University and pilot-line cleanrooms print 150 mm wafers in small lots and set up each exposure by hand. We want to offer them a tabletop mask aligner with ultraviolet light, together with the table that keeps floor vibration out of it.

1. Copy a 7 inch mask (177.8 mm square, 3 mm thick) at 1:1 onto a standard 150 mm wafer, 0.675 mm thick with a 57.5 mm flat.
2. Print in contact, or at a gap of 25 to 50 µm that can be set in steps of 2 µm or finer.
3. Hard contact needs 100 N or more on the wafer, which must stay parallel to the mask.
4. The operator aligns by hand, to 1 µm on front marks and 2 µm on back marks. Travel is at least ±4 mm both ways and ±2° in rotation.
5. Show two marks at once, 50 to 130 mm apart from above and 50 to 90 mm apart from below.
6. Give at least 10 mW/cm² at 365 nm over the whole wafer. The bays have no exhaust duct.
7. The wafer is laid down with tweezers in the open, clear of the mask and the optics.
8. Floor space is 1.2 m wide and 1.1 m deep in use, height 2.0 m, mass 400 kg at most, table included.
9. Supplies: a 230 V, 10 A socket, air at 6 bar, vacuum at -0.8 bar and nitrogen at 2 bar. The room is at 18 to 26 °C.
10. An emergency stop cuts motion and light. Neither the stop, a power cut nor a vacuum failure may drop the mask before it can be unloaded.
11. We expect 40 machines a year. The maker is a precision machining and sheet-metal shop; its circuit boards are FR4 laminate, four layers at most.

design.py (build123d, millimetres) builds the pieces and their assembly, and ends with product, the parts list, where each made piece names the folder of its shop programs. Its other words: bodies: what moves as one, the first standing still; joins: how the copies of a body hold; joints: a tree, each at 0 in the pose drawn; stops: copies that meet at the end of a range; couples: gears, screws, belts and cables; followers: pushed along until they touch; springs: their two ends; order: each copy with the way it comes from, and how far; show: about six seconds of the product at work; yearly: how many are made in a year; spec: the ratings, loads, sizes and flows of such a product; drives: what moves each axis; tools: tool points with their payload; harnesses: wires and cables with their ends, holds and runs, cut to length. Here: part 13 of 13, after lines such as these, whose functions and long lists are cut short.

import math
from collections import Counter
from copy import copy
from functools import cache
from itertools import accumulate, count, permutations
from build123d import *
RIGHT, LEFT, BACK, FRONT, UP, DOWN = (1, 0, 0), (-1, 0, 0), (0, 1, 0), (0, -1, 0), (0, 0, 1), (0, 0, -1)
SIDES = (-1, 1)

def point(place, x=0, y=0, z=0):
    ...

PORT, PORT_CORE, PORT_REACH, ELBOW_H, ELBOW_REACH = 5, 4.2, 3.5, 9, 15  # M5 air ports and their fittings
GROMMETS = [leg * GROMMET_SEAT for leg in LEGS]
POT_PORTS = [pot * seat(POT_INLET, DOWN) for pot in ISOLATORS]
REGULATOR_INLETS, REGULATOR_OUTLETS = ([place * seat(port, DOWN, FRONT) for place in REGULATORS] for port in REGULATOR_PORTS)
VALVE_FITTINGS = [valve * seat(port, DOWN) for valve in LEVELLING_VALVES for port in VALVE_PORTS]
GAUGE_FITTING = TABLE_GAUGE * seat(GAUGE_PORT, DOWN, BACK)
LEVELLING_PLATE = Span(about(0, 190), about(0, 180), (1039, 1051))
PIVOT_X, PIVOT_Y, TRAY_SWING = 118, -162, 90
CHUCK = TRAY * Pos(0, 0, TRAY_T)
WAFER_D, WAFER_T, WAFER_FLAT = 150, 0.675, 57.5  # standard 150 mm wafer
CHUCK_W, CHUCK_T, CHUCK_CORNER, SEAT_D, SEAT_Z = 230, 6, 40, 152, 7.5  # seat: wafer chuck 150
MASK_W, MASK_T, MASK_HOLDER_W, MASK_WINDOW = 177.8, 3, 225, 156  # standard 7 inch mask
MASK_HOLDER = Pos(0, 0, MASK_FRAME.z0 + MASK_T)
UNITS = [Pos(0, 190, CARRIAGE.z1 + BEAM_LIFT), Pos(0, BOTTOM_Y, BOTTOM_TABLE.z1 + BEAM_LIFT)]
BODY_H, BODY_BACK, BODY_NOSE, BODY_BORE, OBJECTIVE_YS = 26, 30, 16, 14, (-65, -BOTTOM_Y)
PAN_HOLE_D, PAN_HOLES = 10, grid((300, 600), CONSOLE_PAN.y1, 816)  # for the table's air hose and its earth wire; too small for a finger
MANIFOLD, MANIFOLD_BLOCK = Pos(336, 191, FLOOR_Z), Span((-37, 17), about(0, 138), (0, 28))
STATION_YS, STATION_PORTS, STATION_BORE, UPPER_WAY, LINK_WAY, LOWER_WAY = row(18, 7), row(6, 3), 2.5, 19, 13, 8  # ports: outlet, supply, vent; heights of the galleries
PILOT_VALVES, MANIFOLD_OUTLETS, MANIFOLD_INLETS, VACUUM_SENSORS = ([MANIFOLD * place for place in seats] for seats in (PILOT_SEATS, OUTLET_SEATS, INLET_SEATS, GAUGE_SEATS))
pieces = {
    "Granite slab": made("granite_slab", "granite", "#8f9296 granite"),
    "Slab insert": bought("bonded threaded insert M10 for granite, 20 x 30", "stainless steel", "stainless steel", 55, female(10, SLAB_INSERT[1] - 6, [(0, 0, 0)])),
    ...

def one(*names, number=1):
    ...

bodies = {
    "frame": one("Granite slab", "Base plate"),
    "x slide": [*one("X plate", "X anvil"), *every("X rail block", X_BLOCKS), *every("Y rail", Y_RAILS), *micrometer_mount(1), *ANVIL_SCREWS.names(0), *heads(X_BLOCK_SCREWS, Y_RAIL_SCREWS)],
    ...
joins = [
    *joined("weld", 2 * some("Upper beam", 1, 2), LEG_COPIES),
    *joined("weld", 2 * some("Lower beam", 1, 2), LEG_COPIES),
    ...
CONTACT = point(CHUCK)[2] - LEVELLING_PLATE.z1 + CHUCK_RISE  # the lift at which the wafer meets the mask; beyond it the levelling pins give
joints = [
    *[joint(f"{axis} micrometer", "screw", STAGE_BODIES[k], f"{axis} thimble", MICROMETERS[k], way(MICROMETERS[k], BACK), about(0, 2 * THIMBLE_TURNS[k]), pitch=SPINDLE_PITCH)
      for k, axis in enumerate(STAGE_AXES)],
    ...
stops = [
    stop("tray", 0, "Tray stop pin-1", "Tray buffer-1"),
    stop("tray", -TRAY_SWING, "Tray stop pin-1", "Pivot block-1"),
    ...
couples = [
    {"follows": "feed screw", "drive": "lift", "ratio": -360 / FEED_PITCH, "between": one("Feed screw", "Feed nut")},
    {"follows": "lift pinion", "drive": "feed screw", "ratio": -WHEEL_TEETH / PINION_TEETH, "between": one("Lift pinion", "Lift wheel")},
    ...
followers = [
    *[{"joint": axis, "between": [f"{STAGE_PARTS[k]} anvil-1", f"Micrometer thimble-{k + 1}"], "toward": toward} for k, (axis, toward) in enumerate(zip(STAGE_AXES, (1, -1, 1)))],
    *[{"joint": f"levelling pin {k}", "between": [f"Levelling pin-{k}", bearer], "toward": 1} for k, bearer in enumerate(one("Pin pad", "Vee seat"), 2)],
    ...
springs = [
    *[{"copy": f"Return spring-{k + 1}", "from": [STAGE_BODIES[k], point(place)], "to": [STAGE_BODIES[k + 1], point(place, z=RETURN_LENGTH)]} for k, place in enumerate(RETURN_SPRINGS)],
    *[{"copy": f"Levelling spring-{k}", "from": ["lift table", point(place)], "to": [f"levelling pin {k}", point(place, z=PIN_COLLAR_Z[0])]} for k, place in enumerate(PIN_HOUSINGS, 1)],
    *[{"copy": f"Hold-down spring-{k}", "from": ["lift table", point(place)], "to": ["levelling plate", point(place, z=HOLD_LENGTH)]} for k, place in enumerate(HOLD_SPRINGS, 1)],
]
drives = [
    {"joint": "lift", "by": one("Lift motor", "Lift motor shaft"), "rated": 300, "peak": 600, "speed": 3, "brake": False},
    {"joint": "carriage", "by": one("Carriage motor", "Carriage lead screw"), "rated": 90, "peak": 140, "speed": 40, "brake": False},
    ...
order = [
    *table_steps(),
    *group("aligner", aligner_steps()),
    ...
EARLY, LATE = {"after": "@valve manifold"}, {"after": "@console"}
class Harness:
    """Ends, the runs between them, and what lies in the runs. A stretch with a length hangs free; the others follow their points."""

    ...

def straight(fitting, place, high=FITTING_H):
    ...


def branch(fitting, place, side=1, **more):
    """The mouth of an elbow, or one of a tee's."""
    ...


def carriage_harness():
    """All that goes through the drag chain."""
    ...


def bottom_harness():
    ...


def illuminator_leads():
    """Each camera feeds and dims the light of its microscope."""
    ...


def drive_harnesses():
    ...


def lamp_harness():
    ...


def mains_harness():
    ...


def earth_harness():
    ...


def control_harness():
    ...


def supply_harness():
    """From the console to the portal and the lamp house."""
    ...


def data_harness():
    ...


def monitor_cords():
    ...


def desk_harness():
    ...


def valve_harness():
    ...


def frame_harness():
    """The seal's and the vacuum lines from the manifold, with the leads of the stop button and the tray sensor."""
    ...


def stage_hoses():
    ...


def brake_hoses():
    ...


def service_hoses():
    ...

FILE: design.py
def table_hoses():
    valves = [straight(f"Valve fitting-{k}", place) for k, place in enumerate(VALVE_FITTINGS, 1)]

    def in_leg(fitting, place, side=1):
        """Plugged before its pot or panel goes into the leg."""
        return {**(branch(fitting, place, side) if side else straight(fitting, place)), "after": fitting}

    h = Harness("Table air", {
        "air": branch("Console tee-2", MANIFOLD_INLETS[1], -1, **LATE), "gauge": in_leg("Gauge elbow-1", GAUGE_FITTING), "inlet 3": in_leg("Regulator elbow-1", REGULATOR_INLETS[2]),
        **{f"{name} {k}": in_leg(f"Regulator tee-{k}", REGULATOR_INLETS[k - 1], side) for k in (1, 2) for name, side in (("inlet", 1), ("onward", -1))},
        **{f"outlet {k}": in_leg(f"Regulator elbow-{k + 1}", place) for k, place in enumerate(REGULATOR_OUTLETS, 1)},
        **{f"valve {k // 2 + 1} {('in', 'out')[k % 2]}": valve for k, valve in enumerate(valves)},
        **{f"pot {k} {name}": in_leg(f"Isolator tee-{k}", POT_PORTS[k - 1], side) for k in (1, 2) for name, side in (("in", 1), ("out", -1))},
        **{f"pot {k + 2} in": in_leg(f"Isolator fitting-{k}", POT_PORTS[k + 1], 0) for k in (1, 2)}})
    h.hose("white", "air", "inlet 1")
    for first, second in (*[(f"onward {k}", f"inlet {k + 1}") for k in (1, 2)], *[(f"outlet {k}", f"valve {k} in") for k in (1, 2, 3)],
                          *[(f"valve {k} out", f"pot {pot} in") for k, pot in enumerate((2, 4, 3), 1)], ("pot 2 out", "pot 1 in"), ("pot 1 out", "gauge")):
        h.hose("black", first, second)
    h.fork("grommet", point(GROMMETS[1]), BACK)
    h.run("air", (300, 269, 816), PAN_HOLES[0], (300, 396, 816), (295, 397, 758), (280, 440, 758), "slab middle", "slab centre", (-150, 436, 758), "slab left", 290, (-170, 535, 725), (-250, 470, 660), "leg top", "outer leg",
          (-268, 425, 240), (-268, 460, 200), (-150, 460, 198), (-125, 405, 198), "cross beam left", "cross beam middle", "cross beam right",
          (465, 405, 198), (490, 460, 198), (608, 460, 200), (608, 395, 240), "right leg", (608, 395, 400), (608, 345, 430), (544, 310, 479), "right beam rear")
    h.run("right beam rear", "right beam middle", "right beam front", (544, -25, 479), (550, -70, 450), "grommet", cover="spiral")
    h.run("grommet", (548, -130, 450), (515, -135, 420), (512, -142, 362), (541, -142, 362), "inlet 1")
    h.run("grommet", (552, -130, 450), (585, -135, 420), (588, -142, 362), (559, -142, 362), "outlet 1")
    h.run("grommet", 47, "outlet 2")
    h.run("grommet", (552, -128, 450), (575, -130, 480), (559, -142, 530), "outlet 3")
    for k in (1, 2):
        h.run(f"onward {k}", f"inlet {k + 1}")
    for side, name in zip(SIDES, ("out", "in")):
        h.run("grommet", (550 + side * 30, -128, 490), (550 + side * 38, -131, 570), f"pot 2 {name}")
        h.run("grommet", 125, (560, -60, 435), f"valve 1 {name}")
    h.run("right beam rear", (544, 275, 479), (570, 300, 450), (570, 334, 450), "valve 2 in")
    h.run("cross beam left", (-150, 405, 200), "left leg", (-150, 405, 430), (-150, 345, 445), (-230, 350, 445), "valve 3 in")
    h.run("left leg", (-150, 405, 470), (-150, 340, 480), (-204, 290, 482), "left beam rear", "left beam middle", "left beam front", (-210, -85, 450), (-210, -120, 452), (-175, -131, 540), "pot 1 in")
    h.run("pot 1 out", (-248, -150, 587), "gauge")
    for k, side in zip((2, 3), (1, -1)):
        (x, y, _), pot = point(VALVE_FITTINGS[2 * k - 1]), point(POT_PORTS[5 - k])
        h.run(f"valve {k} out", (x, y, 450), (x + side * 40, y, 450), (x + side * 40, 468, 450), (pot[0], 468, 450), (*pot[:2], 450), f"pot {6 - k} in")


for lay in (illuminator_leads, brake_hoses, stage_hoses, carriage_harness, bottom_harness, drive_harnesses, valve_harness, mains_harness, control_harness, desk_harness, service_hoses,
            frame_harness, data_harness, supply_harness, earth_harness, lamp_harness, table_hoses, monitor_cords):
    lay()


def flow(of, bar, first, second):
    return {"of": of, "bar": bar, "in": point(first, z=-PORT_REACH - 1), "out": point(second, z=-1), "bore": 2}


STATION_MOUTHS = [[MANIFOLD * Pos(x, y, MANIFOLD_BLOCK.z1) for x in STATION_PORTS] for y in STATION_YS]
flows = [
    *[flow("nitrogen", 2, MANIFOLD_INLETS[0], mouths[1]) for mouths in STATION_MOUTHS[:2]],
    flow("nitrogen", 2, MANIFOLD_OUTLETS[0], STATION_MOUTHS[0][0]),
    flow("nitrogen", 2, STATION_MOUTHS[1][2], STATION_MOUTHS[2][2]),
    *[flow("vacuum", -0.8, MANIFOLD_INLETS[2], mouths[1]) for mouths in STATION_MOUTHS[2:6]],
    *[flow("vacuum", -0.8, outlet, mouths[0]) for outlet, mouths in zip(MANIFOLD_OUTLETS[1:], STATION_MOUTHS[2:6])],
    flow("air", 6, MANIFOLD_INLETS[1], STATION_MOUTHS[6][1]),
    flow("air", 6, MANIFOLD_OUTLETS[5], STATION_MOUTHS[6][0]),
]

product = {
    "name": "tabletop mask aligner",
    "yearly": 40,
    "pieces": pieces,
    "bodies": bodies,
    "joins": joins,
    "joints": joints,
    "stops": stops,
    "couples": couples,
    "followers": followers,
    "springs": springs,
    "drives": drives,
    "harnesses": [harness.entry() for harness in Harness.made],
    "tools": [{"on": "Levelling plate-1", "at": (0, 0, LEVELLING_PLATE.z1), "payload_kg": 2}, {"on": "Chuck-1", "at": point(CHUCK, z=SEAT_Z), "payload_kg": 0.3}],
    "order": order,
    "show": [
        {"move": {"tray": -TRAY_SWING}, "seconds": 1},
        {"move": {"lift": CONTACT - 0.05, "carriage": -UNITS[0].position.Y - OBJECTIVE_YS[0]}, "seconds": 1},
        {"move": {"top left x": -25, "top right x": 25, "top focus": 4, "bottom y": 5, "bottom focus": 2, "joystick.tilt": 8,
                  "stage x micrometer": 720, "stage y micrometer": -720, "rotation micrometer": 540}, "seconds": 1},
        {"move": {"carriage": 0, "top left x": 0, "top right x": 0, "top focus": 0, "bottom y": 0, "bottom focus": 0, "joystick.tilt": 0}, "seconds": 1},
        {"light": True, "seconds": 0.8},
        {"move": {"lift": 0, "stage x micrometer": 0, "stage y micrometer": 0, "rotation micrometer": 0}, "seconds": 0.7},
        {"move": {"tray": 0}, "seconds": 1},
    ],
    "spec": {
        "grams": 325000,
        "volts": 230,
        "watts": 450,
        "wafer": WAFER_D,
        "bar": 6,
        "mbar": 200,
        "vacuum": one("Chuck", "Mask holder", "Levelling plate", "Valve manifold"),
        "meets": ["nitrogen", "dry air"],
        "range_c": [18, 26],
        "mates": [["Chuck-1", "wafer chuck 150", point(CHUCK, z=SEAT_Z), UP], ["Mask holder-1", f"mask nest {MASK_W}", point(MASK_HOLDER), DOWN], ["Air filter-1", "G1/8"]],
        "flows": flows,
    },
}
